**Hand-over after visit: farm-equipment rental chain**

They rent to contractors and growers and want a battery-powered agricultural spraying quadcopter with folding arms. A different crew has it every day. It gets dropped, hosed down and put away wet, and nobody reads the handbook. Across their depots and franchisees they expect 2,000 machines a year.

What they need:

- Carries 50 L (50 kg) of spray liquid. Sprays at least 14 L/min over a swath of at least 7 m.
- Hovers at least 6 minutes at full weight, spraying, with a fifth of the charge left.
- Runs on the packs they own: 18 cells, 66.6 V, 30 Ah, 13.8 kg. The case is 258 x 130 mm and 260 mm deep under its head. It has a 23 mm wide guide rib on each side, 277 mm over both, side latches, and contact blades pointing down from a head that overhangs at the back.
- 47.8 kg with battery and empty tank, their limit for a two-person lift.
- Top of the closed filler no higher than 807 mm, level with the bench they pour from.
- Folded, it goes into a pickup crate 1.15 m wide, 1.3 m long and 1.15 m high inside.
- One person folds and opens it without tools. Battery and tank also come out without tools.
- The structure holds 590 N of lift at any rotor, and a full machine coming down on one foot.
- IP65 for everything electrical. Pesticide, fertiliser and sun all season.
- Works cost under 5,000 euros without the battery.

Spraying parts, propellers and other wear items should be changeable at a depot with ordinary hand tools. They expect crashed arms.

# The design

**What 104 kg asks of four rotors**

My first mass list comes to about 53.5 kg with the battery, already over the 47.8 kg asked. I size everything at the mass I expect: 103.5 kg full, or 254 N a rotor.

I choose bought 56-inch folding propellers, 1,422 mm across. The ideal hover power is 254^1.5 / sqrt(2 x 1.225 x 1.59 m2) = 2.05 kW each. At 70 % blade efficiency that is 2.9 kW. Four rotors through 90 % efficient drives take 13 kW, and the spray drives add 0.9 kW. Four fifths of the pack's 2.0 kWh then lasts 6.9 minutes. With 48-inch propellers the power rises by a sixth and the time drops to 6.0 minutes, with no margin. So the large ones stay. With 190 mm between discs, neighbouring rotors stand 1,612 mm apart, 2,280 mm on the diagonal.

At 1,500 rpm, 2.9 kW is 18.7 N m. The direct-drive outrunner is rated 19 N m and 40 N m peak, so its continuous reserve is thin. Its heating has to be worked out, and may call for a larger stator. It turns on two 6003 bearings on a 17 mm shaft. The lower bearing bears against a shoulder in the base and carries the lift. The upper one slides on a wave spring.

**Fifty litres between the beams**

A tank on top of the frame would be simple. On a plan of 424 x 342 mm, 50 L stands about 356 mm high, which puts its top above 950 mm. So the tank drops through the frame: a trunk of 282 x 324 mm between the beams, and a wider shoulder that rests on rubber pads. With the arms 610 mm above the ground there would be 158 mm under the pumps, and I want that height over stubble. But the lid would then end at 843 mm, 36 mm above the bench, and the bench comes first: the arms lie at 570 mm, which puts the lid at 803 mm and leaves 118 mm under the pumps. On stems of 88 mm the rear atomizers would then clear the ground by only 9 mm as their arms fold, so all four stems are 38 mm long between their threads, which leaves 50 mm.

The battery drops in behind the tank on two acetal guides that open out at the top. The tank runs on two rails set off its middle, so it goes in only one way round, and two sprung bolts hold it down. It is rotationally moulded in HDPE with a 3 mm wall. Blow moulding would be quicker, but at 2,000 a year its tool weighs too heavily on the cost aim.

Round this bay goes a ladder of 60 x 30 x 2 mm aluminium box. At full lift each side beam bends under 590 N x 0.806 m = 476 N m, about 100 MPa at its weakest hole near the middle, against 240 MPa yield. Fatigue at that hole is still to be worked out. Moulded carbon sides would be lighter, but the cost aim rules them out. Four laser-cut plates, bonded and screwed on, tie the beams to die-cast corner blocks. At 8,000 blocks a year a die beats milling from solid.

The skids are 30 x 1.5 mm tube, bent soft and then aged. If the full 1,015 N lands on one foot, its 103 mm lever to the leg's corner gives 105 N m, or 115 MPa in the tube.

**A joint that strangers will close**

The arms are carbon tube, 50 x 46 mm. At the end of the hinge sleeve 590 N x 0.642 m gives 379 N m and 109 MPa. Aluminium would survive that once, but it is above what 6061 stands for long, and four tubes would weigh 1 kg more.

Folding flat about upright pins does not work. The two hinges on a side are 520 mm apart and each rotor is 772 mm from its hinge, so the front and rear arms would collide. I cant the pins by 25.5 degrees: front arms fold back and up, rear arms forward and down, through 132 degrees. Each tube then lies in a rubber-lined clip.

For the lock I weigh a threaded collar against a lever. A collar can be left half tight and still look shut. The lever draws the faces together by an eccentric cam, goes 1.5 degrees past centre, and a sprung plunger catches it.

At full lift the joint sees 590 x 0.772 = 455 N m. Of this, 411 N m acts across the line of pin and lock. On a barrel of 29 mm radius that means about 14 kN, shared between them; I estimate up to 9 kN on either. The cam's preload is only 2.7 kN, so it takes out play but cannot keep the faces fully pressed at such a load. Even hover pulls about 6 kN, so pin and lock are worked on every flight, and their fatigue life must be calculated. By my estimate a die-cast A380 joint would break at the lock. Base, sleeve and lever are therefore forged in 7075-T6, then machined.

**Liquid, current and wet**

A spray boom would have to fold as well. I hang a spinning atomizer under each rotor instead, where the downwash carries the droplets. Two 8 L/min pumps under the tank feed four atomizers at 4 L/min each: 16 L/min, so a tank lasts 3.1 minutes.

In hover the battery gives about 210 A through a sealed socket rated 400 A. Two copper bars, potted in a tub, split it to four pairs of 10 mm2 wires. Wires, signal leads and an 8 mm hose for each arm run inside the side beams, through the corner blocks and the hinge bores, past rounded liners. Inside the tube they lie in a loose coil that pays out as the arm folds. A hose or lead that enters the beam from below has its own round 10 mm hole, which takes a plain grommet.

Stators, magnet rings, pumps, atomizers, controllers, cameras and radar are bought. Controllers, power module and bus bars are potted, and the hub board is lacquered with sealed plugs. The motors are vented, and spray would reach bare windings, so theirs are sealed in epoxy. The moulded covers only shed spray; the tail bay drains through two holes.

**Building it and mending it**

The frame is bonded, dowelled and screwed first. Guides, rails, clips and hinge bases follow, then the skids, trays and electronics. Each arm is built complete on the bench, offered up to its base and pinned. Propellers, covers, tank and battery come last.

An atomizer comes off by its union nut, one hose coupler and one plug. On their 200 mm tails these last two sit inside the arm, and must be chosen to pass the stem's 13 mm bore. Once the tank's outlet is unscrewed and the level switch unplugged, the pumps' plate comes off by four screws, and each pump by two more. A blade comes off once the two pivot screws and the top plate are out. A crashed arm is the slow job: its power wires end in the potted bars, so the resin, which can be reopened, has to be dug out. Each power wire of an arm must instead part at its own sealed plug outside the resin, slim enough to pass the hinge's liners. Which plug carries the current at that size has to be worked out.

**Against the brief**

- Tank of 50 L: about 51.5 L by estimate; to be tested by filling.
- Spray rate: 16 L/min by the ratings; what the pumps give against the hoses and the 0.5 bar valves is to be worked out. Swath: to be tested; I expect 8 to 10 m.
- Hover: about 6.9 minutes worked out; to be tested.
- Their battery: case and ribs fit, the ribs with 0.5 mm of play on each side; the places of contacts and latches must be taken from a pack.
- Mass: missed, about 53.5 kg against 47.8 kg. This also eats the motors' reserve. At least 5.7 kg, plus whatever the longer and stronger skids, the fuses, the plugs, the blade holders and any larger stators add, must come out of the frame and the arms' metal parts. Whether they can spare it is still to be worked out, and they then need checking again at 590 N.
- Filler height: 803 mm as drawn against 807 mm; the tolerances of tank and legs must be shown to stay within these 4 mm.
- Folded size: about 1.02 x 1.17 x 0.99 m by estimate; to be measured on the first machine. The longer skids must fit the crate too.
- No tools: met for arms and battery; whether one person manages the arms is to be tried. The tank needs its two bolts drawn, and four hoses and three leads unplugged; hand couplers for these are still to be chosen.
- 590 N at a rotor: the beams hold it once by the figure above. The tube's 109 MPa needs its maker's strength beside it, and the die-cast corner blocks, which take 590 x 0.81 = 478 N m, need a sum of their own; the folding joint is to be tested. Scaled from hover, that lift takes 18.7 x 590 / 254 = 43 N m against the motor's peak of 40 N m, so the motor may not quite reach it.
- Landing on one foot: not shown. The 115 MPa is for resting weight; set down suddenly it doubles to 230 of 240 MPa, and a drop adds more. The skids need a stronger tube, to be worked out with their new length, then tested as a drop.
- IP65: sealed units, potting, lacquer and the motors' sealed windings are meant to carry it; the whole machine is to be tested under a hose.
- Pesticide, fertiliser and sun: to be tested over a season.
- Depot repairs with hand tools: met for blades and pumps; open for atomizers until their couplers are chosen; missed for a crashed arm, which also needs the potting opened.
- Cost: not costed, and must be before release. The aluminium box frame, the castings and the rotationally moulded tank serve it.

Other weak spots stay open: only friction holds the parked blades, and for the ride in a pickup they need a holder. The clips should grip with about 100 N against the 30 N that a rear arm pulls, but this is untried and needs a shaking test. Two more are graver. With the battery out, the machine tips if only both front or only both rear arms are folded, so crews must fold one side at a time. Strangers won't know that, so the skids must be longer, with their feet farther apart; how far has to be worked out. They must reach out past the legs at ground level, because the rear atomizers swing by close in front of the front legs. The motor branches have no fuses. A shorted arm could burn, so each needs a fuse at its bus bar, clear of the potting and rated to carry full lift and still protect the 10 mm2 wire. That rating, and the room for four fuses in the tail bay, have to be worked out.

The model below has none of these changes yet. I hold back its release for the feet, the fuses, the weight, the arm plugs, the couplers, the blade holders and the sums still open above.

design.py (build123d, millimetres) builds the pieces and their assembly, and ends with product, the parts list, where each made piece names the folder of its shop programs. Its other words: bodies: what moves as one, the first standing still; joins: how the copies of a body hold; joints: a tree, each at 0 in the pose drawn; stops: copies that meet at the end of a range; cables: drawn only; order: each copy with the way it comes from, and how far; show: about six seconds of the product at work; limbs: a latch, tab or flap that bends as part of its piece; carries: the load of its use; yearly: how many are made in a year; spec: the ratings, loads, sizes and flows of such a product; drives: what moves each axis; tools: tool points with their payload; balances: it walks, flies, swims or balances. Part 1 of 5:

FILE: design.py
"""Agricultural spraying quadcopter: 2280 mm wheelbase, 50 L tank, four folding arms, four atomizers."""

import functools
from math import acos, asin, atan, atan2, cos, degrees, hypot, radians, sin, sqrt, tan

from build123d import *


# ---- Layout. The nose points to -y; heights count from the plane of the arms.
ARM_HEIGHT = 570
ROTOR_RADIUS = 1140
ARM_HEADINGS = (-45, 45, 135, 225)  # right front, right rear, left rear, left front
PROP_HEADINGS = (50, -48, 50, -48)
TUBE_D, TUBE_BORE = 50, 46

# ---- Threads: pitch and clearance hole
PITCH = {3: 0.5, 4: 0.7, 5: 0.8, 6: 1, 8: 1.25}
EDGE = 0.3  # chamfer of small turned pieces
CLEAR = {3: 3.4, 4: 4.5, 5: 5.5, 6: 6.6, 8: 9}

# ---- Die castings: draft outside and on cores, stock on the faces that are machined, and how much smaller a hole is cored
DRAFT, CORE_DRAFT, STOCK, CORED_UNDER = 1.5, 3, 0.5, 0.6

# ---- Forgings: draft, stock on the faces that are machined, and the radii of inside and outside corners
FORGE_DRAFT, FORGE_STOCK, FORGE_FILLET, FORGE_EDGE = 3, 1, 3, 1.5

# ---- Frame
BEAM_W, BEAM_H, BEAM_WALL = 30, 60, 2
BEAM_X, CROSS_Y = 160, 312
BAY_X, SIDE_X, END_Y = BEAM_X - BEAM_W / 2, BEAM_X + BEAM_W / 2, CROSS_Y + BEAM_W / 2
PLATE_T, PLATE_START, PLATE_GUSSET = 3, 120, 45
FRAME_TOP = BEAM_H / 2 + PLATE_T
POST_D, POST_L, POST_INSET = 8, BEAM_H - 0.5, 8  # threaded posts are bonded in the beams; they are short, so that the plates clamp the beams
SOCKET_REACH = 40
SIDE_POSTS, CROSS_POSTS = (132, 202, CROSS_Y - SOCKET_REACH), (45, BEAM_X - SOCKET_REACH)
POST_X, POST_Y = BEAM_X - POST_INSET, CROSS_Y - POST_INSET
WINDOW_Y, WINDOW_SIZE = 180, (76, 42)  # cable way into the corner block
INLET_X, INLET_Y, INLET_PITCH, INLET_D = 167, 92, 20, 10  # each hose or lead enters the beam from below by a round hole of its own
INLETS = [(INLET_X - BEAM_X, end * INLET_Y + step * INLET_PITCH / 2) for end in (-1, 1) for step in (-1, 1)]
TRAY_SCREW_XS, TRAY_SCREW_Z = (-90, 0, 90), 14
COVER_TAB_X, COVER_TAB_Y = 184, 308
CORNER_FACE, CORNER_HALF, CORNER_DEPTH, CORNER_WALL, CORNER_PLAY = 330, 31, 50, 4, 0.3
CORNER_ROW, CORNER_BOSS_D, CORNER_THREAD_L, CORNER_SPINE, CORNER_FLOOR = 25, 10, 11, 16, 14
CORNER_SCREWS = [(x, y) for x in (-7, -43) for y in (-CORNER_ROW, CORNER_ROW)]
CORNER_DOWELS, DOWEL_D, DOWEL_L, DOWEL_DEPTH = [(-25, -CORNER_ROW), (-25, CORNER_ROW)], 6, 12, 10
SPIGOT_D, SPIGOT_SCREW_X = 50, -24
DECK_T, DECK_REAR, DECK_FRONT = 2, -211, -396
FRAME_NUT_D, FRAME_NUT_L = 6, 8  # M4 rivet nuts give the thin walls their threads

# ---- Folding joint: x along the arm from the joint's face, y toward the pin, z along the pin
HINGE_RADIUS, HINGE_CANT, FOLD_ANGLE = 368, 25.5, 132
HINGE_ROLLS = (HINGE_CANT, 180 + HINGE_CANT, -HINGE_CANT, 180 - HINGE_CANT)
BARREL_D, CABLE_BORE, THROUGH_BORE, FLARE_START, TURNED_FROM = 58, 40, 39, 34, 40  # the bore is narrow under the lock, and flares out to the tube
PIN_Y, PIN_D, KNUCKLE_R, KNUCKLE_W, KNUCKLE_PLAY, FORK_W, FORK_DEPTH = 37, 10, 11.5, 30, 0.2, 49, 15
KNUCKLE_FOOT, LUG_FOOT = (35, 23), (-39, 11)  # where the webs of knuckle and lugs run into the barrels
SOCKET_FLOOR, SLEEVE_NECK, SLEEVE_LENGTH = 44, 116, 130
BASE_SHOULDER = CORNER_FACE - HINGE_RADIUS
BUSH_D, BUSH_L = 12, 15
# The lock lies under the lever. Its cam rides over a hardened strike pin, draws the joint shut and stops past centre. The cam is an eccentric:
# it is set for 2.7 kN across the joint and 135 N at the lever's end, and is then clamped between the cheeks
LOCK_Y, LEVER_PIVOT_X, LOCK_PIN_D, LOCK_PIN_L, CAM_X, CAM_D, CAM_BORE, CAM_THROW, CAM_KEY = -29, -13, 8, 40, 24, 12, 8.1, 0.4, 2.5
LOCK_W, LOCK_EYE_R, STRIKE_D, PAST_CENTRE, LIP_X, CHEEK_XS, CAM_BOLT_SEAT = 22, 6.5, 8, 1.5, 16, (-29, 32), 18.5
PIN_OVER, SEAT_UNDER = 0.01, 0.02  # lock pin and strike pin are ISO 8734 m6, and their seats are reamed under size, so that every pin is tight
CAM_BOLT_D, CAM_BOLT_SPOT, FLAT_PLAY, TAIL_FLOOR, CUTTER_R = 8, 14.5, 1, -27.4, 3.1  # the open lever's tail rests on a floor behind the lock's lug
# The lever is a half shell that hugs the barrel; its sections are half ellipses: place, depth and half height
LEVER_ROWS = [(-22, 41.5, 32.5), (-8, 42.5, 32.5), (6, 42.5, 32.5), (20, 42.5, 34), (34, 40, 35.5), (48, 36.5, 35.5), (62, 35, 35), (76, 34.5, 34.5), (90, 34.5, 34.5), (104, 34, 34), (118, 32, 32)]
LEVER_PLAY, LEVER_EDGE, LEVER_CHIN, LEVER_END, LEVER_OPEN = 1, -1, -6, 113, 53
LEVER_INSIDE, LEVER_RELIEF = LOCK_W / 2 + KNUCKLE_PLAY, 0.4  # the hollow leans by that angle, so that only the lever's end rests on the sleeve, where that is turned
CATCH_AT, CATCH_SPOT, CATCH_SEAT, CATCH_THREAD_L, CATCH_PIN, CATCH_HOLE, CATCH_FLOOR, CATCH_STROKE = (37, -7), 12, 33, 3.6, 4, 4.6, 25, 4
CATCH_SIDES = (1, 1, -1, -1)  # on top of the front arms, and under the rear ones
TUBE_SCREW_X = 64  # two set screws pin the bonded tube, deep in its socket
E_CLIP_D, E_CLIP_T, E_CLIP_GROOVE = 18.5, 1.1, 9  # DIN 6799 9
PIN_HEAD_D, PIN_HEAD_H, PIN_SEAT_L = 14, 3, 8  # the hinge pin is pressed into one lug by a seat under its head, and the bushes turn on it
LINER_BORE, LINER_L, LINER_LIP, LINER_SUNK = 33, 10, 3, 0.2  # the leads and the hose slide over rounded liners as the arm folds

# ---- Parking clips: they stand upright, and the folded tube passes through each jaw at a slant
CLIP_Y, CLIP_T, CLIP_DRAFT = 64, 18, 1
CLIP_RIB, CLIP_RIB_PITCH, CLIP_RIB_SHIFT, CLIP_RIM = 2.4, 41, 6, 3
CLIP_ROOT_X, CLIP_ROOT, CLIP_FOOT, CLIP_SCREWS = 183, (-22, 22), 30, [(197, -12), (197, 12)]
JAW_R, JAW_T, JAW_TIPS = 32, 11, (13, 17)  # the jaw is a channel, open toward its lining
# The tube squeezes 0.8 mm past each lip of the jaw's rubber lining, and lies 0.3 mm tight in the seat behind them.
# That holds it with about 100 N, against the 30 N with which a rear arm's weight pulls there
LINING_LIP, LINING_BITE, LINING_GRIP, LINING_PLAY, LINING_FLARE = 8, 0.8, 0.3, 0.1, 25
BRACKET_T, BRACKET_H, BRACKET_REACH, BRACKET_BEND_R = 5, 42, 32, 7.5
BRACKET_HOLES = [(y, z) for y in (-26, 26) for z in (-13, 13)]

# ---- Motor pod: x along the arm from the rotor's axis
MOUNT_L, MOUNT_TOP, MOUNT_PAD, MOUNT_HALF, MOUNT_RING, MOUNT_FLANGE = 80, 38, -36, 39, 28.5, 8
EAR_Y, EAR_H, SLIT = 42, 8, 2
MOTOR_SCREW_X, MOTOR_SCREW_Y, CLAMP_SCREW_Y, CLAMP_SCREW_XS, ACCESS_D = 22, 33.5, 35, (-33, 33), 9.5
MOUNT_BORE, MOUNT_RAW_BORE, MOUNT_LEAD_IN = TUBE_D + 0.05, 49.2, 0.8
KEY_X, KEY_D, KEY_L, KEY_POINT = -34, 4, 12, 3  # a dog-point screw enters the tube, and keeps the rotor's axis upright within 0.1 degrees
SADDLE_X, SADDLE_L, SADDLE_RING, SADDLE_FLANGE, SADDLE_SLIT, SADDLE_EAR, SADDLE_SCREW_Z = -99, 18, 28.5, 4.5, 4, 6, -33
SADDLE_STRUT = (14, 18)
HOSE_WAY = 16
SHELL_WALL, SHELL_SCREW_X, SHELL_SCREW_Z, SHELL_OPENING = 2, -35, 34, 58
POD_TOP, POD_WAIST, POD_CHINE, POD_KEEL, POD_HEEL = 50, 31, -18, -40, -135
POD_PLAN = [(POD_HEEL, 47), (-38, 71), (22, 76), (60, 60), (83, 24), (86, 0)]
POD_BELLY, POD_BELLY_XS, POD_BELLY_RAMP = -33, (-84, 58), 35
CONTROLLER_X, CONTROLLER_SIZE = -107, (58, 100, 35)
PILOT_D, PILOT_H = 40, 2.5
BASE_D, BASE_FLATS, BASE_TOP, TOWER_D, TOWER_STEP_D, TOWER_TOP = 92, 56, 47, 46, 52, 88
SHAFT_D, BEARING_D, BEARING_W, BEARING_ZS, BEARING_SHOULDER = 17, 35, 10, (46, 78), 31  # bearing 6003
BALL_D, BALL_CIRCLE = 4.8, 26
PRELOAD_GAP, PRELOAD_FREE = 1.5, 2.1  # the upper bearing slides in its seat, and a wave spring in this gap preloads the pair with 125 N
STATOR_D, STATOR_Z, STATOR_H, MAGNET_T = 125, 55, 30, 4
BELL_D, BELL_WALL, BELL_BOTTOM, BELL_SEAM, BELL_TOP, BELL_SKIRT = 140, 2.5, 52, 98, 106, 86
BELL_SCREWS, BELL_SCREW_Z, VENT_R, VENT_SIZE = 8, 91, 59, (22, 9)
SHAFT_HEAD_D, SHAFT_HEAD_H, SPACER_D, RETAINER_T = 22, 5.5, 22, 4
HUB_W, HUB_T, PIVOT_X, HUB_SCREWS = 40, 12, 43, [(x, y) for x in (-14, 14) for y in (-11, 11)]
ROOT_T, ROOT_W, WASHER_T, PIVOT_D, TOP_PLATE_W, TOP_PLATE_T = 14, 34, 1, 12, 34, 8
HUB_TOP = BELL_TOP + HUB_T
WAVE_D, WAVE_T, WAVE_GAP, WAVE_FREE = 32, 0.5, 0.8, 1.2  # a wave washer in this gap presses with 270 N, which gives each blade 1.2 N m of friction
PLATE_Z = HUB_TOP + ROOT_T + 2 * WASHER_T + WAVE_GAP
# Blade sections, for a 56 x 20 inch propeller: distance from the pivot, chord, thickness, pitch angle, sweep, droop
BLADE = [(24, 29, 12, 0, 0, 0), (44, 37, 12, 3, 0, 0), (70, 66, 11, 17, 0, 0), (100, 90, 11, 21, 0, 0), (160, 104, 10, 19, 0, 0), (280, 100, 9, 14, 0, 1),
         (420, 82, 7, 10, 0, 2), (550, 60, 5, 8, 4, -1), (630, 40, 4, 7, 12, -7), (668, 16, 2, 6, 24, -14)]
STEM_D, STEM_BORE, STEM_TOP, STEM_BOTTOM, STEM_THREAD, STEM_THREAD_L = 20, 13, -67, -105, 18, 12
STEM_FLATS, STEM_FLATS_L = 18, 10
SPOOL_D, SPOOL_W, SPOOL_NECK, SPOOL_GAP, STEM_SCREW_X = 58, 38, 28, (-46, -56), 21
GUARD_D, GUARD_Z, DISC_BOTTOM, UNION_H = 82, -180, -191, 18

# ---- Landing gear
LEG_D, LEG_WALL, LEG_BEND_R, LEG_SPLAY, LEG_TOP = 30, 1.5, 60, 86, -40
FOOT_D, FOOT_BORE, FOOT_L, FOOT_Y, FOOT_GROOVE = 52, 29.6, 54, 295, 9
ARCH_FOOT_Y, ARCH_TOP_Y, ARCH_RISE = 232, 156, 104
LEG_DROP = ARM_HEIGHT + LEG_TOP - FOOT_D / 2
LEG_LEAN = degrees(atan(LEG_SPLAY * sqrt(2) / LEG_DROP))
LEG_SOCKET_W, LEG_SOCKET_H, LEG_FLANGE_T, LEG_BOLT_DEPTH, LEG_RIB, LEG_PAD = 38, 32, 6, 17, 4, 13
CROSSBAR_D, CROSSBAR_WALL, CROSSBAR_Z = 18, 1.5, -286
COLLAR_D, COLLAR_H, COLLAR_REACH, COLLAR_EAR, TONGUE_T, TONGUE_R = 37, 16, 28, 4, 4.2, 7
COLLAR_SLIT = 5  # closing it on the tongue draws the collar tight on the leg, so one bolt clamps both
BAR_END_D, BAR_END_START, BAR_END_SEAT, BAR_END_L = 24, 11, 16, 40
RADAR_SIZE, RADAR_STANDOFF, RADAR_CLAMP_L, RADAR_SCREWS = (72, 26, 70), 18, 56, [(-20, 22), (20, 22), (0, -28)]

# ---- Covers
COVER_WALL, COVER_RIM, COVER_SKIRT, TRAY_WALL = 2.2, 0, -16, 2.2
NOSE_Y, NOSE_REAR, NOSE_BLEND = -446, -208, 10
NOSE_PLAN, NOSE_ROUNDS = [(0, NOSE_Y), (66, NOSE_Y), (154, -420), (SIDE_X, -335)], (70, 40, 60)
# The canopy's roof: place, and the heights of its ridge, of the ridge's foot and of its eaves
ROOF_ROWS = [(-464, 76, 36, 20), (-440, 93, 54, 32), (-416, 110, 72, 44), (-392, 127, 90, 55), (-368, 140, 104, 65), (-344, 146, 113, 72), (-320, 147, 117, 75), (-296, 147, 118, 76),
             (-272, 147, 118, 76), (-248, 147, 118, 76), (-224, 147, 118, 76), (-200, 147, 118, 76)]
RIDGE_HALF, RIDGE_FOOT, RIDGE_R, VALLEY_R, ROOF_CROWN, RIDGE_TOP = 42, 64, 20, 22, 3, ROOF_ROWS[-1][1]
TAIL_Y, TAIL_FRONT, TAIL_TOP, TAIL_EDGE = 434, 285, 96, 76
TAIL_PLAN = [(0, TAIL_Y), (148, TAIL_Y), (SIDE_X - 1, 404)]
PANEL_W, PANEL_H, PANEL_T, PANEL_LAP = 90, 72, 3, 7
TAIL_CAMERA, TAIL_CAMERA_Z = 36, 33
CAMERA_AT, CAMERA_SIZE, CAMERA_EYES, CAMERA_EYE_D = (0, -404, -94), (100, 40, 46), (-31, 0, 31), 17
HANGER_Y, HANGER_W, HANGER_T, HANGER_SCREW_YS = -366, 34, 2, (-357, -375)
ANTENNA_D, ANTENNA_H, ANTENNA_STUD, ANTENNA_AT = 23, 80, 11, (197, -262)
CANOPY_RIB_XS, CANOPY_RIB_SIZE, CANOPY_RIB_H = (136, 148, 160), (3, 5), 36

# ---- Tank
TANK_WALL, TANK_Y, TANK_HALF, TANK_DEPTH = 3, -35, 141, 162
TRUNK_PLAN = [(TANK_HALF, 0), (TANK_HALF, 127), (110, 157), (62, TANK_DEPTH), (0, TANK_DEPTH)]
TANK_FLOOR, TANK_SUMP, TANK_SEAT, TANK_CHINE, TANK_CREASE, TANK_TOP = -322, -342, 38, 82, 146, 188
SHOULDER_HALF, SHOULDER_DEPTH = 212, 171
SHOULDER_PLAN = [(SHOULDER_HALF, 0), (SHOULDER_HALF, 153), (132, SHOULDER_DEPTH), (0, SHOULDER_DEPTH)]
TANK_DENTS, TANK_DENT_SIZE, TANK_DENT_DEPTH = [(y, z) for y in (-110, 110) for z in (-85, -235)], (92, 76), 6
GRIP_AT, GRIP_SIZE = (-85, 112), (110, 46)
# A rail on each side beam runs in a groove of the tank; they lie off the middle, so that the tank goes in one way only
RAIL_Y, RAIL_W, RAIL_T, RAIL_BOTTOM, RAIL_TOP, RAIL_TIP, RAIL_SCREW_ZS = -75, 16, 14, -200, 28, (4, 12), (-16, 8)
GROOVE_W, GROOVE_DEPTH = RAIL_W + 2.5, 13
# A sprung bolt under each side beam holds the tank down by a pocket in its wall
BOLT_SIZE, BOLT_Z, BOLT_TIP_X, BOLT_STROKE, BOLT_FLANGE, BOLT_SCREW_Y = (16, 8), -38.5, 132, 12, 2, 16.5
POCKET_SIZE, POCKET_DEPTH, POCKET_PLAY = (32, 26), 12, 1.5
NECK_SIZE, NECK_R, NECK_TOP, FILLER_SIZE, FILLER_R = (256, 144), 28, 224, (208, 96), 14
NECK_EDGE = 6  # the rim under the lid is rounded, so that it moulds with an even wall
LID_SIZE, LID_R, LID_EDGE, LID_BOTTOM, LID_TOP, LID_WALL = (272, 160), 36, 12, 210, 232, 2.5
LID_HINGE_X, LID_HINGE_W, LID_PIN_Y, LID_PIN_Z, LID_PIN_D, LID_LUG_T = 65, 30, 89, 217, 4, 4
LATCH_W, LATCH_T, LATCH_BOSS_D, LATCH_LEDGE, LATCH_BITE, NECK_SCREW_Z, NECK_SCREW_X = 40, 2, 9.5, 228, 2, 201, 9
GASKET_T, GASKET_SIZE, GASKET_W = 8, (242, 130), 8  # soft foam, squeezed to 5.5
PAD_SIZE, VENT_HOLE = (26, 220), 12
# The two pumps lie side by side, their heads forward; sizes along a pump count from the end of its motor
PUMP_X, PUMP_Y, PUMP_CAN, PUMP_CASE, PUMP_CASE_L, PUMP_HEAD, PUMP_HEAD_L = 35, 8, (56, 44), (68, 86), 26, (62, 72), 16
PUMP_PLATE_T, PUMP_PORT, PUMP_ELBOW, PUMP_SCREW_Y = 2, 16, 43, 11
# The pumps hang from blind bosses that are spin-welded under the sump, so no screw pierces the wetted wall
TANK_BOSSES, BOSS_D, BOSS_H = [(x, y) for x in (-50, 50) for y in (-98, 28)], 24, 22
PLATE_TOP = TANK_SUMP - BOSS_H
PUMP_Z, PUMP_CRANK, PUMP_VALVES = PLATE_TOP - PUMP_PLATE_T - PUMP_CASE[1] / 2, PUMP_CAN[1] + PUMP_CASE_L / 2, PUMP_CAN[1] + PUMP_CASE_L + PUMP_HEAD_L / 2
INSERT_XS, INSERT_ZS, INSERT_D, INSERT_H = (46, 92), (-215, -280), 18, 6  # two rows of blind inserts behind, for accessories
RIVET_NUT_D, RIVET_NUT_HEAD = 7, 1
NECK_FACE, LATCH_Y = NECK_SIZE[1] / 2 + RIVET_NUT_HEAD, LID_SIZE[1] / 2 + 0.9
PUMP_SCREWS = [(x + y, PUMP_Y - PUMP_CRANK) for x in (-PUMP_X, PUMP_X) for y in (-PUMP_SCREW_Y, PUMP_SCREW_Y)]
# Outlet and level switch screw into spin-welded ports from outside, and end flush with the floor
OUTLET_AT, OUTLET_D, SENSOR_AT, SENSOR_D = (0, 36), 25, (0, -100), 16
PORT_H, PORT_SPIGOT, PORT_FLANGE, PORT_THREAD_L = 9, 4, 18, 11
METER_Y, METER_SIZE, METER_SCREW_X, METER_INLET_X, METER_OUTLET_XS = 84, (72, 28, 72), 24, 24, (14, 28)

# ---- Battery and power
BATTERY_Y, BATTERY_SIZE, BATTERY_BOTTOM, BATTERY_HEAD, BATTERY_TOP = 215, (258, 130), -200, 60, 96
GUIDE_W, GUIDE_T, GUIDE_SLOT, GUIDE_BOTTOM, GUIDE_SCREW_ZS = 44, 14, (24, 8), -205, (-16, 16)
GUIDE_SCREW_Y = BATTERY_Y
FUNNEL_Z, FUNNEL_RAMP, FUNNEL_FLARE, RIB_LEAD_IN = 49, 20, 30, 3  # the slots open out at the top, and catch the battery 4 mm off its place
PAWL_Z, PAWL_SIZE, PAWL_DEPTH = 42, (18, 12), 3  # notches for the sprung pawls of the battery's latches
PLUG_HALF, PLUG_HEAD, PLUG_REAR, PLUG_TOP, SHELF_TOP = 36, 49, 336, 58, 44
# Each bus bar has two screws, and is potted in its own pocket of an insulating tub
BAR_YS, BAR_Z, BAR_SIZE, BAR_T, BAR_SCREW_X, BAR_LUGS = (357, 389), 47, (70, 26), 6, 10, [(x, y) for x in (-28, 28) for y in (-7, 7)]
TUB_SIZE, TUB_POCKET, TUB_FLOOR, TUB_TOP, TERMINAL_SIZE = (118, 64), (112, BAR_SIZE[1] + 0.4), 2, 65, (34, 14)
TUB_Y, LUG_Z, WIRE_D, FEED_X, FEED_D = sum(BAR_YS) / 2, BAR_Z + BAR_T + 4.5, 7, -19, 3.6
DRAINS, DRAIN_D = [(x, 376) for x in (-80, 80)], 4
FUSE_AT, FUSE_SIZE = (-126, 385), (30, 44, 22)
BOARD_Y, BOARD_SIZE, BOARD_R, BOARD_T, BOARD_STANDOFF, STANDOFF_D = -356, (150, 72), 3, 1.6, 8, 4.2
# Sealed upright plugs of the hub board: five down each side, and the others between them
SIDE_PLUG_X, SIDE_PLUGS = 58, {"pump": 25, "rear controller": 12.5, "front controller": 0, "rear atomizer": -12.5, "front atomizer": -25}
PLUGS = {"Radio": (-31, 18), "links": (-15.5, 18), "spraying": (0, 18), "commands": (15.5, 18), "Power module": (31, 18),
         "flow meter": (-29, -2), "supply": (20, -3), "camera": (-14, -24), "tail camera": (-30, -24), "radar": (14, -24)}
HEADER_H, PLUG_H, SUPPLY_PITCH, SUPPLY_HOLE = 6, 18, 7.2, 2.8
BOARD_HOLES = [(x, y) for x in (-70, 0, 70) for y in (-31, 31)]
# Modules on the deck: place and size
MODULES = {"Flight controller": ((0, -250), (72, 48, 18)), "Radio": ((-96, -250), (56, 70, 22)), "Power module": ((96, -250), (56, 70, 18))}
MODULE_PAD, THERMAL_PAD = 3, 1  # the flight controller is damped; radio and power module give their heat to the deck
RADIO_ANTENNAS, RADIO_ANTENNA_SIZE = [(-78, -276), (-78, -224)], (8, 44)
NOSE_GROMMETS, GROMMET_HOLE = [(0, -340), (120, -350)], 9  # camera and radar leads

LOW = (Align.CENTER, Align.CENTER, Align.MIN)
HIGH = (Align.CENTER, Align.CENTER, Align.MAX)
SIDES = (1, -1)


# ---------------------------------------------------------------- Helpers
def spun(outline):
    """A body of revolution about Z from its (radius, height) corners."""
    with BuildPart() as part:
        with BuildSketch(Plane.XZ):
            Polygon(*outline, align=None)
        revolve(axis=Axis.Z)
    return part.part


def turned_solid(profile):
    return spun([(0, profile[0][1]), *profile, (0, profile[-1][1])])


def tapped(d, depth):
    """A blind tapped hole going down from the origin, with the core hole three pitches deeper."""
    core = (d - PITCH[d]) / 2
    return spun([(0, 0), (d / 2, 0), (d / 2, -depth), (core, -depth), (core, -depth - 3 * PITCH[d]), (0, -depth - 3 * PITCH[d] - 0.36 * core)])


def reamed(d, depth):
    """A blind reamed hole going down from the origin, with the drill's end under it."""
    r = d / 2 - 0.1
    return spun([(0, 0), (d / 2, 0), (d / 2, -depth), (r, -depth), (r, -depth - 0.6), (0, -depth - 0.6 - 0.36 * r)])


def countersunk(d, depth):
    """A hole for an ISO 10642 screw, going down from the origin."""
    rim, bore = 1.12 * d, CLEAR[d] / 2
    return spun([(0, 1), (rim, 1), (rim, 0), (bore, bore - rim), (bore, -depth), (0, -depth)])


def drafted(outline, height, draft=DRAFT):
    """A flat outline that stands so high on both sides of the parting plane z = 0, and narrows toward both ends."""
    with BuildPart() as part:
        extrude(outline, amount=height, dir=(0, 0, 1), taper=draft)
        mirror(about=Plane.XY)
    return part.part


def narrowed(radius, depth, draft=CORE_DRAFT):
    return radius - depth * tan(radians(draft))


def core_pins(d, height, depth):
    """Two tapered pins for a hole that is later cut to d; they enter at z = height and z = -height, and reach so deep."""
    r = (d - CORED_UNDER) / 2
    with BuildPart() as pins:
        add(turned_solid([(r, height + STOCK), (r, height), (narrowed(r, depth, CORE_DRAFT if depth < 12 else DRAFT), height - depth)]))
        mirror(about=Plane.XY)
    return pins.part


def facet(a, b, c, inside):
    """The plane through three points, facing away from a point inside the body."""
    a, normal = Vector(a), (Vector(b) - Vector(a)).cross(Vector(c) - Vector(a))
    return Plane(a, z_dir=normal if normal.dot(a - Vector(inside)) > 0 else -normal)


def wall_over(a, b, z, lean, inside):
    """The facet over the plan line a to b at height z; it leans inward by that angle as it rises."""
    out = facet((*a, z), (*b, z), (*a, z + 1), inside).z_dir
    return Plane((*a, z), z_dir=out * cos(radians(lean)) + Vector(0, 0, sin(radians(lean))))


def both_sides(planes):
    return [*planes, *(Plane((-p.origin.X, p.origin.Y, p.origin.Z), z_dir=(-p.z_dir.X, p.z_dir.Y, p.z_dir.Z)) for p in planes if abs(p.z_dir.X) > 1e-6)]


def creases(part):
    """The edges at which two faces meet at an angle."""
    pairs = ((edge, [face.normal_at(edge @ 0.5) for face in part.faces() if edge in face.edges()]) for edge in part.edges())
    return [edge for edge, normals in pairs if normals[0].get_angle(normals[-1]) > 3]


def faceted(planes, inset=0, blend=0, rounds=()):
    """The body that the facets bound, its edges blended; with an inset, the room inside a wall of that thickness. The upright corners (x, y, radius) in rounds are rounded first."""
    with BuildPart() as part:
        Box(2000, 2000, 2000)
        for plane in planes:
            split(bisect_by=plane.offset(-inset), keep=Keep.BOTTOM)
        for x, y, radius in rounds:
            fillet(part.edges().sort_by_distance((x, y, 0))[0], radius - inset)
        if blend:
            fillet(creases(part.part) if rounds else part.edges(), blend - inset)
    return part.part


def rounded_outline(corners):
    """A flat face from (x, y) or (x, y, radius) corners."""
    with BuildSketch() as sketch:
        Polygon(*[c[:2] for c in corners], align=None)
        for x, y, *radius in corners:
            if radius:
                fillet(sketch.vertices().sort_by_distance((x, y, 0))[0], radius[0])
    face = sketch.face()
    return face if face.normal_at().Z > 0 else -face


def bent_strip(corners, thickness, radius):
    """The section of a bent sheet whose inside follows the corners, counter-clockwise."""
    points = [Vector(c) for c in corners]
    outward = [Vector((b - a).Y, -(b - a).X).normalized() for a, b in zip(points, points[1:])]
    mitres = [outward[0], *((a + b) / (1 + a.dot(b)) for a, b in zip(outward, outward[1:])), outward[-1]]
    outside = [p + m * thickness for p, m in zip(points, mitres)]
    edge = lambda line, r: [(p.X, p.Y, r) if 0 < k < len(line) - 1 else (p.X, p.Y) for k, p in enumerate(line)]
    return rounded_outline(edge(outside, radius + thickness) + edge(points, radius)[::-1])


# ---------------------------------------------------------------- Standard parts
def make_screw(name):
    """A screw by its standard's name; the head bears on z = 0 and the shank points down."""
    kind, size = name.split()
    d, length = map(float, size.lstrip("M").split("x"))
    r = d / 2
    head = {"ISO4762": [(r, 0), (0.75 * d + 0.5, 0), (0.75 * d + 0.5, d), (0, d)],
            "ISO7380": [(r, 0), (0.88 * d, 0), (0.85 * d, 0.2 * d), (0.4 * d, 0.55 * d), (0, 0.55 * d)],
            "ISO10642": [(r, -0.62 * d), (1.12 * d, 0), (0, 0)],
            "ISO4026": [(r, 0), (0, 0)]}[kind]
    return spun([(0, -length), (r - 0.4, -length), (r, 0.4 - length), *head])


def make_locknut(d):
    across, height, collar = {4: (7, 3.2, 5), 5: (8, 4.7, 6.2)}[d]
    with BuildPart() as nut:
        with BuildSketch():
            RegularPolygon(across / 2, 6, major_radius=False)
        extrude(amount=height)
        Cylinder(0.42 * across, collar, align=LOW)
        Cylinder(d / 2, collar, align=LOW, mode=Mode.SUBTRACT)
    return nut.part


def make_ring(outside, bore, height, edge=0):
    with BuildPart() as ring:
        Cylinder(outside / 2, height, align=LOW)
        Cylinder(bore / 2, height, align=LOW, mode=Mode.SUBTRACT)
        if edge:
            chamfer(ring.edges().filter_by(GeomType.CIRCLE), edge)
    return ring.part


def make_grooved_pin(d, length):
    """The three ridges on its middle third are drawn as a band."""
    end = [(0.4 * d, 0), (d / 2, 0.1 * d), (d / 2, length / 3 - 1), (d / 2 + 0.04, length / 3)]
    return turned_solid(end + [(r, length - z) for r, z in end[::-1]])


def make_dowel(d, length):
    return turned_solid([(0.4 * d, 0), (d / 2, 0.1 * d), (d / 2, length - 0.1 * d), (0.4 * d, length)])


def make_wave_washer(outside, bore, height, waves):
    """It is drawn free, about its middle plane; its waves are drawn as straight ramps."""
    half, rise = 90 / waves, (height - WAVE_T) / 2
    reach = outside / 2 * sin(radians(half))
    with BuildPart() as wave:
        with BuildSketch(Plane.YZ):
            Polygon((-reach, -rise - WAVE_T / 2), (reach, rise - WAVE_T / 2), (reach, rise + WAVE_T / 2), (-reach, WAVE_T / 2 - rise), align=None)
        extrude(amount=outside)
        with BuildSketch():
            Polygon((0, 0), (outside, -outside * tan(radians(half))), (outside, outside * tan(radians(half))), align=None)
            Circle(outside / 2, mode=Mode.INTERSECT)
            Circle(bore / 2, mode=Mode.SUBTRACT)
        extrude(amount=height, both=True, mode=Mode.INTERSECT)
        mirror(about=Plane.XZ.rotated((0, 0, half)))
    with BuildPart() as washer:
        with PolarLocations(0, waves):
            add(wave.part)
    return washer.part


def make_key_screw():
    """A set screw with a long dog point; its origin is the middle of the shoulder, and the point stands on z = 0."""
    return turned_solid([(2.5, KEY_POINT - KEY_L), (3, KEY_POINT - KEY_L + 0.5), (3, -0.5), (2.5, 0), (KEY_D / 2, 0), (KEY_D / 2, KEY_POINT - 0.4), (KEY_D / 2 - 0.4, KEY_POINT)])


def make_bearing_ring(outside, bore):
    """The row of balls is drawn as a bead on the inner ring, which runs in the outer ring's race."""
    outer = outside == BEARING_D
    with BuildPart() as ring:
        add(make_ring(outside, bore, BEARING_W, EDGE))
        with Locations((0, 0, BEARING_W / 2)):
            Torus(BALL_CIRCLE / 2, BALL_D / 2 + 0.05 * outer, mode=Mode.SUBTRACT if outer else Mode.ADD)
    return ring.part


def make_e_clip():
    with BuildPart() as clip:
        add(make_ring(E_CLIP_D, E_CLIP_GROOVE, E_CLIP_T))
        Box(E_CLIP_D, 0.87 * E_CLIP_GROOVE, E_CLIP_T, align=(Align.MIN, Align.CENTER, Align.MIN), mode=Mode.SUBTRACT)
    return clip.part


# ---------------------------------------------------------------- Covers
NOSE_CORNERS = [(side * x, y, radius) for (x, y), radius in zip(NOSE_PLAN[1:], NOSE_ROUNDS) for side in SIDES]


def roof_section(k, inset):
    """(x, z): a ridge that flows into two crowned slopes; with an inset, the underside of a roof of that thickness."""
    before, after = ROOF_ROWS[max(k - 1, 0)], ROOF_ROWS[min(k + 1, len(ROOF_ROWS) - 1)]
    top, foot, eaves = (z - inset * hypot(1, (b - a) / (after[0] - before[0]), across) for z, a, b, across in zip(ROOF_ROWS[k][1:], before[1:], after[1:], (0, 0.3, 0.35)))
    edge, valley = SIDE_X + 5, RIDGE_FOOT - 0.6 * inset
    flank = [(edge, -70), (edge, eaves - 2), ((valley + edge) / 2, (foot + eaves) / 2 + ROOF_CROWN, 200), (valley, foot, VALLEY_R + inset), (RIDGE_HALF - 0.6 * inset, top, RIDGE_R - inset)]
    return rounded_outline(flank + [(-x, *rest) for x, *rest in flank[::-1]])


@functools.cache
def nose_body(inset=0):
    """A flowing roof over rounded walls; its ridge runs out flush into the front."""
    inside, (middle, brow, cheek, flank) = (0, -330, 40), NOSE_PLAN
    walls = both_sides([wall_over(middle, brow, COVER_RIM, 2, inside), wall_over(brow, cheek, COVER_RIM, 2, inside), wall_over(cheek, flank, COVER_RIM, 2, inside),
                        wall_over(flank, (SIDE_X, NOSE_REAR), FRAME_TOP, 1.5, inside), wall_over((0, NOSE_REAR), (1, NOSE_REAR), FRAME_TOP, 1.5, inside),
                        Plane((0, 0, -60), z_dir=(0, 0, -1)), Plane((0, 0, RIDGE_TOP + 10))])
    with BuildPart() as body:
        for k, row in enumerate(ROOF_ROWS):
            with BuildSketch(Plane.XZ.offset(-row[0])):
                add(roof_section(k, inset))
        loft()
        add(faceted(walls, inset, rounds=[*NOSE_CORNERS, *((side * SIDE_X, NOSE_REAR, NOSE_BLEND + 2) for side in SIDES)]), mode=Mode.INTERSECT)
        fillet([edge for edge in creases(body.part) if edge.center().Z > 0], NOSE_BLEND - inset)
    return body.part


@functools.cache
def tail_body(inset=0):
    inside, (middle, cheek, flank) = (0, 370, 30), TAIL_PLAN
    return faceted(both_sides([wall_over(middle, cheek, COVER_RIM, 2, inside), wall_over(cheek, flank, COVER_RIM, 2, inside),
                               wall_over((SIDE_X, END_Y), (SIDE_X, TAIL_FRONT), FRAME_TOP, 1.5, inside), wall_over((0, TAIL_FRONT), (1, TAIL_FRONT), FRAME_TOP, 1.5, inside),
                               Plane((0, 0, TAIL_TOP), z_dir=(0, 0, 1)), facet((0, 365, TAIL_TOP), (1, 365, TAIL_TOP), (0, TAIL_Y, TAIL_EDGE), inside),
                               Plane((0, 0, -60), z_dir=(0, 0, -1))]), inset, 10)


def below_seam(end, top=FRAME_TOP):
    """All that lies under the seam between a cover and its tray; end is -1 for the nose and 1 for the tail."""
    seam = [(600, COVER_RIM), (420, COVER_RIM), (408, COVER_SKIRT), (END_Y + 9, COVER_SKIRT), (END_Y + 4, top), (100, top), (100, -200), (600, -200)]
    with BuildPart() as room:
        with BuildSketch(Plane.YZ):
            add(rounded_outline([(end * y, z) for y, z in seam]))
        extrude(amount=300, both=True)
    return room.part


def panel_plane(end):
    """The face of a cover that carries the dark panel, looking outward."""
    return Plane((0, TAIL_Y if end > 0 else NOSE_Y, COVER_RIM), x_dir=(-end, 0, 0), z_dir=(0, end * cos(radians(2)), sin(radians(2))))


def cover_outside(end):
    """A cover's outer body, with the two ears by which it is screwed to the frame."""
    with BuildPart() as body:
        add(tail_body() if end > 0 else nose_body())
        with BuildSketch(Plane.XY.offset(FRAME_TOP)):
            with Locations((0, end * COVER_TAB_Y)):
                RectangleRounded(2 * COVER_TAB_X + 14, 20, 6)
        extrude(amount=2.5, taper=3)
        if end < 0:  # ribs on the canopy's rear wall
            with BuildSketch(Plane.XY.offset(FRAME_TOP)):
                with Locations([(side * x, NOSE_REAR - 1.2) for side in SIDES for x in CANOPY_RIB_XS]):
                    Rectangle(*CANOPY_RIB_SIZE)
            extrude(amount=CANOPY_RIB_H, taper=1)
    return body.part


def cover(end):
    with BuildPart() as shell:
        add(cover_outside(end))
        add(tail_body(COVER_WALL) if end > 0 else nose_body(COVER_WALL), mode=Mode.SUBTRACT)
        add(below_seam(end), mode=Mode.SUBTRACT)
        with BuildSketch(panel_plane(end)):
            Trapezoid(PANEL_W - 2 * PANEL_LAP + 6, 2 * (PANEL_H - PANEL_LAP), 87)
        extrude(amount=6, both=True, mode=Mode.SUBTRACT)
        with Locations([(side * COVER_TAB_X, end * COVER_TAB_Y, FRAME_TOP) for side in SIDES]):
            Cylinder(CLEAR[4] / 2, 8, mode=Mode.SUBTRACT)
    return shell.part


def make_canopy():
    with BuildPart() as shell:
        add(cover(-1))
        with BuildSketch(Plane.YZ):  # the antennas' leads pass under the rim
            with Locations((ANTENNA_AT[1], FRAME_TOP)):
                Trapezoid(8, 12, 84)
        extrude(amount=2 * SIDE_X, both=True, mode=Mode.SUBTRACT)
    return shell.part


def make_tail_cover():
    with BuildPart() as shell:
        add(cover(1))
        with BuildSketch():  # room for the battery's plug
            with Locations((0, TAIL_FRONT)):
                RectangleRounded(2 * (PLUG_HEAD + 4), 2 * (PLUG_REAR + 4 - TAIL_FRONT), 12)
        extrude(amount=2 * TAIL_TOP, taper=1, mode=Mode.SUBTRACT)
    return shell.part


@functools.cache
def tray_body(end, inset=0):
    inside, plan = (0, end * 380, 0), TAIL_PLAN if end > 0 else NOSE_PLAN
    walls = [wall_over(a, b, COVER_SKIRT, -3, inside) for a, b in zip(plan, plan[1:])]
    return faceted(both_sides([*walls, wall_over((SIDE_X, 1), (SIDE_X, 0), COVER_SKIRT, -1, inside), wall_over((0, end * END_Y), (1, end * END_Y), BEAM_H / 2 - 6, -0.6, inside),
                               Plane((0, 0, -FRAME_TOP), z_dir=(0, 0, -1)), Plane((0, 0, 60), z_dir=(0, 0, 1))]), inset, 4, NOSE_CORNERS[:4] if end < 0 else ())


def tray(end):
    with BuildPart() as tub:
        add(tray_body(end))
        add(tray_body(end, TRAY_WALL), mode=Mode.SUBTRACT)
        add(below_seam(end, BEAM_H / 2 - 6), mode=Mode.INTERSECT)
        with Locations([(side * (BAY_X + 18), end * END_Y, COVER_SKIRT - 8) for side in SIDES]):  # cables pass into the side beams
            Box(40, 24, 80, align=LOW, mode=Mode.SUBTRACT)
    return tub.part


def moulded_nose_tray():
    with BuildPart() as tub:
        add(tray(-1))
        with Locations([(0, y, -FRAME_TOP) for y in HANGER_SCREW_YS]):
            Cylinder(CLEAR[4] / 2, 10, mode=Mode.SUBTRACT)
        with Locations([(x, y, -FRAME_TOP) for x, y in NOSE_GROMMETS]):
            Cylinder(GROMMET_HOLE / 2, 10, mode=Mode.SUBTRACT)
    return tub.part


def moulded_tail_tray():
    with BuildPart() as tub:
        add(tray(1))
        with Locations([(x, y, -FRAME_TOP) for x, y in DRAINS]):
            Cylinder(DRAIN_D / 2, 10, mode=Mode.SUBTRACT)
    return tub.part


def drilled_tray(moulding, end):
    with BuildPart() as tub:
        add(moulding)
        with Locations([(x, end * END_Y, TRAY_SCREW_Z) for x in TRAY_SCREW_XS]):
            Cylinder(CLEAR[4] / 2, 10, rotation=(90, 0, 0), mode=Mode.SUBTRACT)
    return tub.part


def make_nose_tray():
    return drilled_tray(moulded_nose_tray(), -1)


def make_tail_tray():
    return drilled_tray(moulded_tail_tray(), 1)


def make_nose_panel():
    with BuildPart() as panel:
        add(extrude(rounded_outline([(-PANEL_W / 2, 0, 4), (PANEL_W / 2, 0, 4), (PANEL_W / 2, PANEL_H, 16), (-PANEL_W / 2, PANEL_H, 16)]), amount=PANEL_T, mode=Mode.PRIVATE))
    return panel.part


def make_tail_panel():
    with BuildPart() as panel:
        add(make_nose_panel())
        with BuildSketch():
            with Locations((0, TAIL_CAMERA_Z)):
                RectangleRounded(TAIL_CAMERA + 0.4, TAIL_CAMERA + 0.4, 6.2)
        extrude(amount=PANEL_T, mode=Mode.SUBTRACT)
    return panel.part


# ---------------------------------------------------------------- Motor pod shells
@functools.cache
def pod_body(inset=0):
    """The half on the +y side and a little more: a faceted hull with a sloping shoulder, and a raised belly between its chin and its keel."""
    inside, sides = (-20, 5, 5), list(zip(POD_PLAN, POD_PLAN[1:]))
    planes = [wall_over(a, b, POD_WAIST, lean, inside) for (a, b), lean in zip(sides, (-3, -4, -5, -6, -8))]
    planes += [wall_over(a, b, POD_WAIST, lean, inside) for (a, b), lean in zip(sides, (22, 28, 32, 35, 37))]
    planes += [Plane((0, 0, POD_TOP), z_dir=(0, 0.02, 1)), Plane((0, 0, POD_KEEL), z_dir=(0, 0.02, -1)), Plane((POD_HEEL, 0, 0), z_dir=(-1, 0.03, 0)),
               facet((POD_HEEL, 0, 4), (POD_HEEL + 1, 40, 4), (POD_HEEL + 20, 0, POD_KEEL), inside),
               facet((0, 72, POD_CHINE), (1, 72, POD_CHINE), (0, 34, POD_KEEL), inside), Plane((0, -12, 0), z_dir=(0, -1, 0))]
    ramps = [Plane((x, 0, POD_KEEL), z_dir=(way * sin(radians(POD_BELLY_RAMP)), -0.02, cos(radians(POD_BELLY_RAMP)))) for x, way in zip(POD_BELLY_XS, (-1, 1))]
    with BuildPart() as body:
        add(faceted(planes, inset, 3.5))
        add(faceted([*ramps, Plane((0, 0, POD_BELLY), z_dir=(0, -0.02, 1))], -inset), mode=Mode.SUBTRACT)
    return body.part


SHELL_BOSS = Plane((SHELL_SCREW_X, MOUNT_HALF, SHELL_SCREW_Z), z_dir=(0, 1, 0))


def shell_screw_well():
    return SHELL_BOSS.location * spun([(0, SHELL_WALL), (4.2, SHELL_WALL), (5, 42), (0, 42)])


def make_left_shell():
    with BuildPart() as shell:
        add(pod_body())
        add(pod_body(SHELL_WALL), mode=Mode.SUBTRACT)
        add((SHELL_BOSS.location * spun([(0, 0), (6, 0), (6.9, 42), (0, 42)])) & pod_body(SHELL_WALL / 2))
        add(shell_screw_well(), mode=Mode.SUBTRACT)
        with Locations(SHELL_BOSS):
            Cylinder(CLEAR[4] / 2, 10, mode=Mode.SUBTRACT)
        with Locations((0, 0, POD_TOP)):
            Cylinder(SHELL_OPENING, 10, mode=Mode.SUBTRACT)
        with Locations((POD_HEEL, 0, 0)):
            Cylinder(TUBE_D / 2 + 0.2, 50, rotation=(0, 90, 0), mode=Mode.SUBTRACT)
        with Locations((CONTROLLER_X - 5, 0, MOUNT_TOP - 0.5)):
            Box(CONTROLLER_SIZE[0] + 12, 200, 30, align=LOW, mode=Mode.SUBTRACT)
        with BuildSketch(Plane.XY.offset(POD_BELLY)):  # the motor mount's pad comes through
            RectangleRounded(MOUNT_L + 3, 29, 3)
        extrude(amount=4, both=True, mode=Mode.SUBTRACT)
        split(bisect_by=Plane.XZ, keep=Keep.BOTTOM)
    return shell.part


def make_right_shell():
    return mirror(make_left_shell(), Plane.XZ)


# ---------------------------------------------------------------- Tank: y counts from its middle
def tank_groove(inset):
    """The section of the groove for the right rail, with its mouth and its floor rounded."""
    y, half, wall, floor = RAIL_Y - TANK_Y, GROOVE_W / 2 + inset, TANK_HALF - inset, TANK_HALF - GROOVE_DEPTH - inset
    flank = [(wall + 5, half + 10), (wall, half + 10), (wall, half, 5 - inset), (floor, half, 3 + inset)]
    return rounded_outline([(x, y + off, *radius) for x, off, *radius in flank] + [(x, y - off, *radius) for x, off, *radius in flank[::-1]])


def bolt_pocket(inset):
    """The pocket for the right bolt."""
    (width, height), floor = POCKET_SIZE, TANK_HALF - POCKET_DEPTH - inset
    with BuildPart() as pocket:
        with BuildSketch(Plane.YZ.offset(floor)):
            with Locations((-TANK_Y, BOLT_Z - BOLT_SIZE[1] / 2 - POCKET_PLAY + height / 2)):
                RectangleRounded(width + 2 * inset, height + 2 * inset, 6 + inset)
        extrude(amount=POCKET_DEPTH + 5, taper=-1)
        fillet(pocket.edges().group_by(Axis.X)[0], 2.5 + inset)
    return pocket.part

@functools.cache
def tank_body(inset=0):
    """A deep, creased trunk with a sump, and on each side a groove, a pocket and four dents; a wide faceted shoulder that rests on the frame; and a filler neck."""
    def all_round(planes):
        return both_sides([*planes, *(Plane((p.origin.X, -p.origin.Y, p.origin.Z), z_dir=(p.z_dir.X, -p.z_dir.Y, p.z_dir.Z)) for p in planes if abs(p.z_dir.Y) > 1e-6)])

    def walls(plan, z, leans):
        return [wall_over(a, b, z, lean, (0, 0, z)) for (a, b), lean in zip(zip(plan, plan[1:]), leans)]

    with BuildPart() as body:
        add(faceted(all_round([*walls(TRUNK_PLAN, 0, [0] * 4), *walls(TRUNK_PLAN, TANK_FLOOR, [-66] * 4), Plane((0, 0, TANK_SUMP), z_dir=(0, 0, -1)), Plane((0, 0, TANK_CHINE))]), inset, 10))
        with BuildSketch():
            add(tank_groove(inset))
            mirror(about=Plane.YZ)
        extrude(amount=-TANK_SUMP, both=True, mode=Mode.SUBTRACT)
        add(faceted(all_round([*walls(SHOULDER_PLAN, 0, [0] * 3), *walls(SHOULDER_PLAN, TANK_CREASE, (36, 24, 24)), *walls(SHOULDER_PLAN, TANK_CHINE, [-36]),
                               Plane((0, 0, TANK_SEAT), z_dir=(0, 0, -1)), Plane((0, 0, TANK_TOP))]), inset, 7))
        with BuildSketch(Plane.XY.offset(TANK_CREASE)):
            RectangleRounded(NECK_SIZE[0] - 2 * inset, NECK_SIZE[1] - 2 * inset, NECK_R - inset)
        extrude(amount=NECK_TOP - TANK_CREASE - inset)
        fillet(body.edges().group_by(Axis.Z)[-1], NECK_EDGE - inset)
        roof, seat = (max((f for f in body.faces().filter_by(Plane.XY) if abs(f.center().Z - z) < 0.01), key=lambda f: f.area) for z in (TANK_TOP - inset, TANK_SEAT + inset))
        fillet([*roof.inner_wires()[0].edges(), *seat.inner_wires()[0].edges()], 1.5 + inset)
        add([bolt_pocket(inset), mirror(bolt_pocket(inset), Plane.YZ, mode=Mode.PRIVATE)], mode=Mode.SUBTRACT)
        for side in SIDES:
            for x, (y, z), size in [*((TANK_HALF, at, TANK_DENT_SIZE) for at in TANK_DENTS), (SHOULDER_HALF, GRIP_AT, GRIP_SIZE)]:
                with BuildSketch(Plane((side * (x + 1 - inset), y, z), x_dir=(0, 1, 0), z_dir=(-side, 0, 0))):
                    RectangleRounded(size[0] + 0.6 * inset, size[1] + 0.6 * inset, 15 + 0.3 * inset)
                extrude(amount=TANK_DENT_DEPTH + 1, taper=57, mode=Mode.SUBTRACT)
    return body.part


def insert_places():
    """Where the blind inserts stand on the rear facets; each plane looks outward."""
    facets = [(a, b) for x in INSERT_XS for a, b in zip(TRUNK_PLAN, TRUNK_PLAN[1:]) if b[0] < x < a[0]]
    planes = [Plane((x, b[1] + (a[1] - b[1]) * (x - b[0]) / (a[0] - b[0]), z), z_dir=(b[1] - a[1], a[0] - b[0], 0)) for x, (a, b) in zip(INSERT_XS, facets) for z in INSERT_ZS]
    return [Plane((side * p.origin.X, p.origin.Y, p.origin.Z), z_dir=(side * p.z_dir.X, p.z_dir.Y, 0)).location for side in SIDES for p in planes]


def neck_screw_places():
    """Where the hinge blocks and the latch are screwed to the neck; each plane looks outward."""
    rear, front = Plane((0, NECK_SIZE[1] / 2, NECK_SCREW_Z), z_dir=(0, 1, 0)), Plane((0, -NECK_SIZE[1] / 2, NECK_SCREW_Z), z_dir=(0, -1, 0))
    return [Pos(x + side * NECK_SCREW_X, 0, 0) * plane.location for plane, x in ((rear, LID_HINGE_X), (rear, -LID_HINGE_X), (front, 0)) for side in SIDES]


def make_tank():
    with BuildPart() as tank:
        add(tank_body())
        add(tank_body(TANK_WALL), mode=Mode.SUBTRACT)
        with BuildSketch(Plane.XY.offset(NECK_TOP)):
            RectangleRounded(*FILLER_SIZE, FILLER_R)
        extrude(amount=-6, mode=Mode.SUBTRACT)
        for (x, y), d in ((OUTLET_AT, OUTLET_D), (SENSOR_AT, SENSOR_D)):
            with Locations((x, y - TANK_Y, TANK_SUMP)):
                Cylinder((d + PORT_SPIGOT) / 2, 12, mode=Mode.SUBTRACT)
        with Locations(neck_screw_places()):
            Cylinder(RIVET_NUT_D / 2, 10, mode=Mode.SUBTRACT)
    return tank.part


@functools.cache
def lid_body(inset=0):
    """A skirt that rounds over into a flat crown, and a ledge for the latch."""
    with BuildPart() as body:
        with BuildSketch(Plane.XY.offset(LID_BOTTOM - inset)):
            RectangleRounded(*(size - 2 * inset for size in LID_SIZE), LID_R - inset)
        extrude(amount=LID_TOP - LID_BOTTOM, taper=2)
        fillet(body.edges().group_by(Axis.Z)[-1], LID_EDGE - inset)
        with BuildSketch(Plane.XY.offset(LID_BOTTOM - inset)):
            with Locations((0, 9.4 - LID_SIZE[1] / 2)):
                Rectangle(LATCH_W + 4 - 2 * inset, 20 - 2 * inset)
        extrude(amount=LATCH_LEDGE - LID_BOTTOM, taper=1.5)
    return body.part


def lid_outside():
    with BuildPart() as body:
        add(lid_body())
        for side in SIDES:
            for cheek in SIDES:  # four hinge lugs
                with BuildSketch(Plane.XY.offset(LID_BOTTOM)):
                    with Locations((side * LID_HINGE_X + cheek * (LID_HINGE_W + LID_LUG_T + 0.6) / 2, LID_PIN_Y - 2.5)):
                        Rectangle(LID_LUG_T, 16)
                extrude(amount=13, taper=1)
    return body.part


def make_lid():
    with BuildPart() as lid:
        add(lid_outside())
        add(lid_body(LID_WALL), mode=Mode.SUBTRACT)
        with Locations((0, LID_PIN_Y, LID_PIN_Z)):
            Cylinder(LID_PIN_D / 2 + 0.1, LID_SIZE[0], rotation=(0, 90, 0), mode=Mode.SUBTRACT)
        with Locations((0, 0, LID_TOP)):
            Cylinder(VENT_HOLE / 2, 10, mode=Mode.SUBTRACT)
    return lid.part


def make_lid_hinge():
    neck = NECK_FACE
    with BuildPart() as block:
        with BuildSketch(Plane.YZ):
            add(rounded_outline([(neck, NECK_SCREW_Z - 7), (LID_PIN_Y + 5, NECK_SCREW_Z - 7, 2), (LID_PIN_Y + 5, LID_PIN_Z + 5, 4.5), (LID_PIN_Y - 5, LID_PIN_Z + 5, 4.5),
                                 (LID_PIN_Y - 5, NECK_SCREW_Z + 5, 3.5), (neck, NECK_SCREW_Z + 5)]))
            with Locations((LID_PIN_Y, LID_PIN_Z)):
                Circle(LID_PIN_D / 2, mode=Mode.SUBTRACT)
        extrude(amount=LID_HINGE_W / 2, both=True)
        with Locations([(side * NECK_SCREW_X, LID_PIN_Y, NECK_SCREW_Z) for side in SIDES]):
            Cylinder(CLEAR[5] / 2, 60, rotation=(90, 0, 0), mode=Mode.SUBTRACT)
    return block.part


def latch_outline():
    """(x, z): it is shaped like a shield."""
    flank = [(LATCH_W / 2 - 8, NECK_SCREW_Z - 8, 5), (LATCH_W / 2, NECK_SCREW_Z + 3, 6), (LATCH_W / 2, LID_TOP + 1, 3)]
    return rounded_outline(flank + [(-x, *rest) for x, *rest in flank[::-1]])


def latch_holes():
    with BuildPart() as holes:
        with Locations([Location((side * NECK_SCREW_X, -LATCH_Y - LATCH_T, NECK_SCREW_Z), (-90, 0, 0)) for side in SIDES]):
            Cone(CLEAR[5] / 2 - 0.1, CLEAR[5] / 2 + 0.1, LATCH_Y + LATCH_T - NECK_FACE, align=LOW)
    return holes.part


def make_lid_latch():
    """A springy tongue on two bosses: it is screwed to the neck, and its barb lies flat on the lid's ledge."""
    rim, back = -LATCH_Y, Plane.XZ.offset(LATCH_Y)
    tip = rim + 0.8 + LATCH_BITE
    with BuildPart() as latch:
        with BuildSketch(back):
            add(latch_outline())
        extrude(amount=LATCH_T, taper=CORE_DRAFT)
        with BuildSketch(Plane.YZ):
            add(rounded_outline([(rim - 1, LATCH_LEDGE), (tip, LATCH_LEDGE), (tip, LATCH_LEDGE + 0.8), (rim, LID_TOP), (rim - 1, LID_TOP)]))
        extrude(amount=LATCH_W / 2 - 3, both=True)
        with BuildSketch(back):
            with Locations([(side * NECK_SCREW_X, NECK_SCREW_Z) for side in SIDES]):
                Circle(LATCH_BOSS_D / 2)
            with Locations((0, NECK_SCREW_Z + 3)):
                Rectangle(2 * NECK_SCREW_X, LATCH_T)
        extrude(amount=NECK_FACE - LATCH_Y, taper=1)
        add(latch_holes(), mode=Mode.SUBTRACT)
    return latch.part


def make_lid_gasket():
    with BuildPart() as gasket:
        with BuildSketch():
            RectangleRounded(*GASKET_SIZE, NECK_R - 7)
            offset(amount=-GASKET_W, mode=Mode.SUBTRACT)
        extrude(amount=GASKET_T)
    return gasket.part


def make_tank_pad():
    with BuildPart() as pad:
        with BuildSketch():
            RectangleRounded(*PAD_SIZE, 4)
        extrude(amount=TANK_SEAT - BEAM_H / 2)
    return pad.part


def rail_outline():
    """(y, z): its top is tapered, to find the tank's groove."""
    flank = [(RAIL_W / 2, RAIL_BOTTOM), (RAIL_W / 2, RAIL_TOP - RAIL_TIP[1]), (RAIL_W / 2 - RAIL_TIP[0], RAIL_TOP)]
    return rounded_outline(flank + [(-y, z) for y, z in flank[::-1]])


def make_tank_rail():
    """Its back is at x = 0."""
    with BuildPart() as rail:
        with BuildSketch(Plane.YZ):
            add(rail_outline())
        extrude(amount=-RAIL_T)
        with Locations([Location((-RAIL_T, 0, z), (0, -90, 0)) for z in RAIL_SCREW_ZS]):
            add(countersunk(4, RAIL_T + 1), mode=Mode.SUBTRACT)
    return rail.part


def make_pump_plate():
    (x, front), (x, rear), tail = TANK_BOSSES[-2], TANK_BOSSES[-1], METER_SIZE[0] / 2
    half = [(x + 12, front - 12, 10), (x + 12, rear + 12, 10), (tail, 62, 10), (tail, METER_Y + 12, 10)]
    with BuildPart() as plate:
        with BuildSketch():
            add(rounded_outline(half + [(-x, y, r) for x, y, r in half[::-1]]))
            with Locations(TANK_BOSSES):
                Circle(CLEAR[5] / 2, mode=Mode.SUBTRACT)
            with Locations([*PUMP_SCREWS, *((side * METER_SCREW_X, METER_Y) for side in SIDES)]):
                Circle(CLEAR[4] / 2, mode=Mode.SUBTRACT)
            with Locations(OUTLET_AT):
                Circle(OUTLET_D / 2 + 8, mode=Mode.SUBTRACT)
            with Locations((0, SENSOR_AT[1] - 8)):
                SlotOverall(48, SENSOR_D + 12, rotation=90, mode=Mode.SUBTRACT)
        extrude(amount=PUMP_PLATE_T)
    return plate.part


# ---------------------------------------------------------------- Centre frame
def post_places(end):
    return [(side * POST_X, end * y) for side in SIDES for y in SIDE_POSTS] + [(side * x, end * POST_Y) for side in SIDES for x in CROSS_POSTS]


def corner_point(x, y):
    """A point of the right rear corner block (x along its arm from its face, y toward the frame's middle), in the frame's plan."""
    return (CORNER_FACE + x + y) / sqrt(2), (CORNER_FACE + x - y) / sqrt(2)


def folded_arm():
    """The right front arm's place when it is parked."""
    hinge = Rot(0, 0, ARM_HEADINGS[0]) * Pos(HINGE_RADIUS, 0, 0) * Rot(HINGE_ROLLS[0], 0, 0)
    return hinge * Pos(0, PIN_Y, 0) * Rot(0, 0, FOLD_ANGLE) * Pos(0, -PIN_Y, 0)


def box_beam(length):
    with BuildPart() as beam:
        with BuildSketch(Plane.XZ):
            Rectangle(BEAM_W, BEAM_H)
            offset(amount=-BEAM_WALL, kind=Kind.INTERSECTION, mode=Mode.SUBTRACT)
        extrude(amount=length / 2, both=True)
    return beam.part


def make_side_beam():
    """Its +x wall faces outward; it has the holes of both hands."""
    outer, inner = Plane.YZ.offset(BEAM_W / 2), Plane.YZ.offset(-BEAM_W / 2)
    with BuildPart() as beam:
        add(box_beam(2 * END_Y))
        with Locations([(-POST_INSET, end * y) for end in SIDES for y in SIDE_POSTS]):
            Cylinder(POST_D / 2, BEAM_H, mode=Mode.SUBTRACT)
        with BuildSketch(outer):
            with Locations([(end * WINDOW_Y, 0) for end in SIDES]):
                RectangleRounded(*WINDOW_SIZE, 8)
            with Locations(BRACKET_HOLES):
                Circle(FRAME_NUT_D / 2)
        with BuildSketch(inner):
            with Locations([(end * y, z) for end in SIDES for y, zs in ((GUIDE_SCREW_Y, GUIDE_SCREW_ZS), (RAIL_Y, RAIL_SCREW_ZS)) for z in zs]):
                Circle(FRAME_NUT_D / 2)
        with BuildSketch(Plane.XY.offset(-BEAM_H / 2)):
            with Locations(INLETS):
                Circle(INLET_D / 2)
            with Locations([(0, end * BOLT_SCREW_Y) for end in SIDES]):
                Circle(FRAME_NUT_D / 2)
        extrude(amount=BEAM_WALL, both=True, mode=Mode.SUBTRACT)
    return beam.part
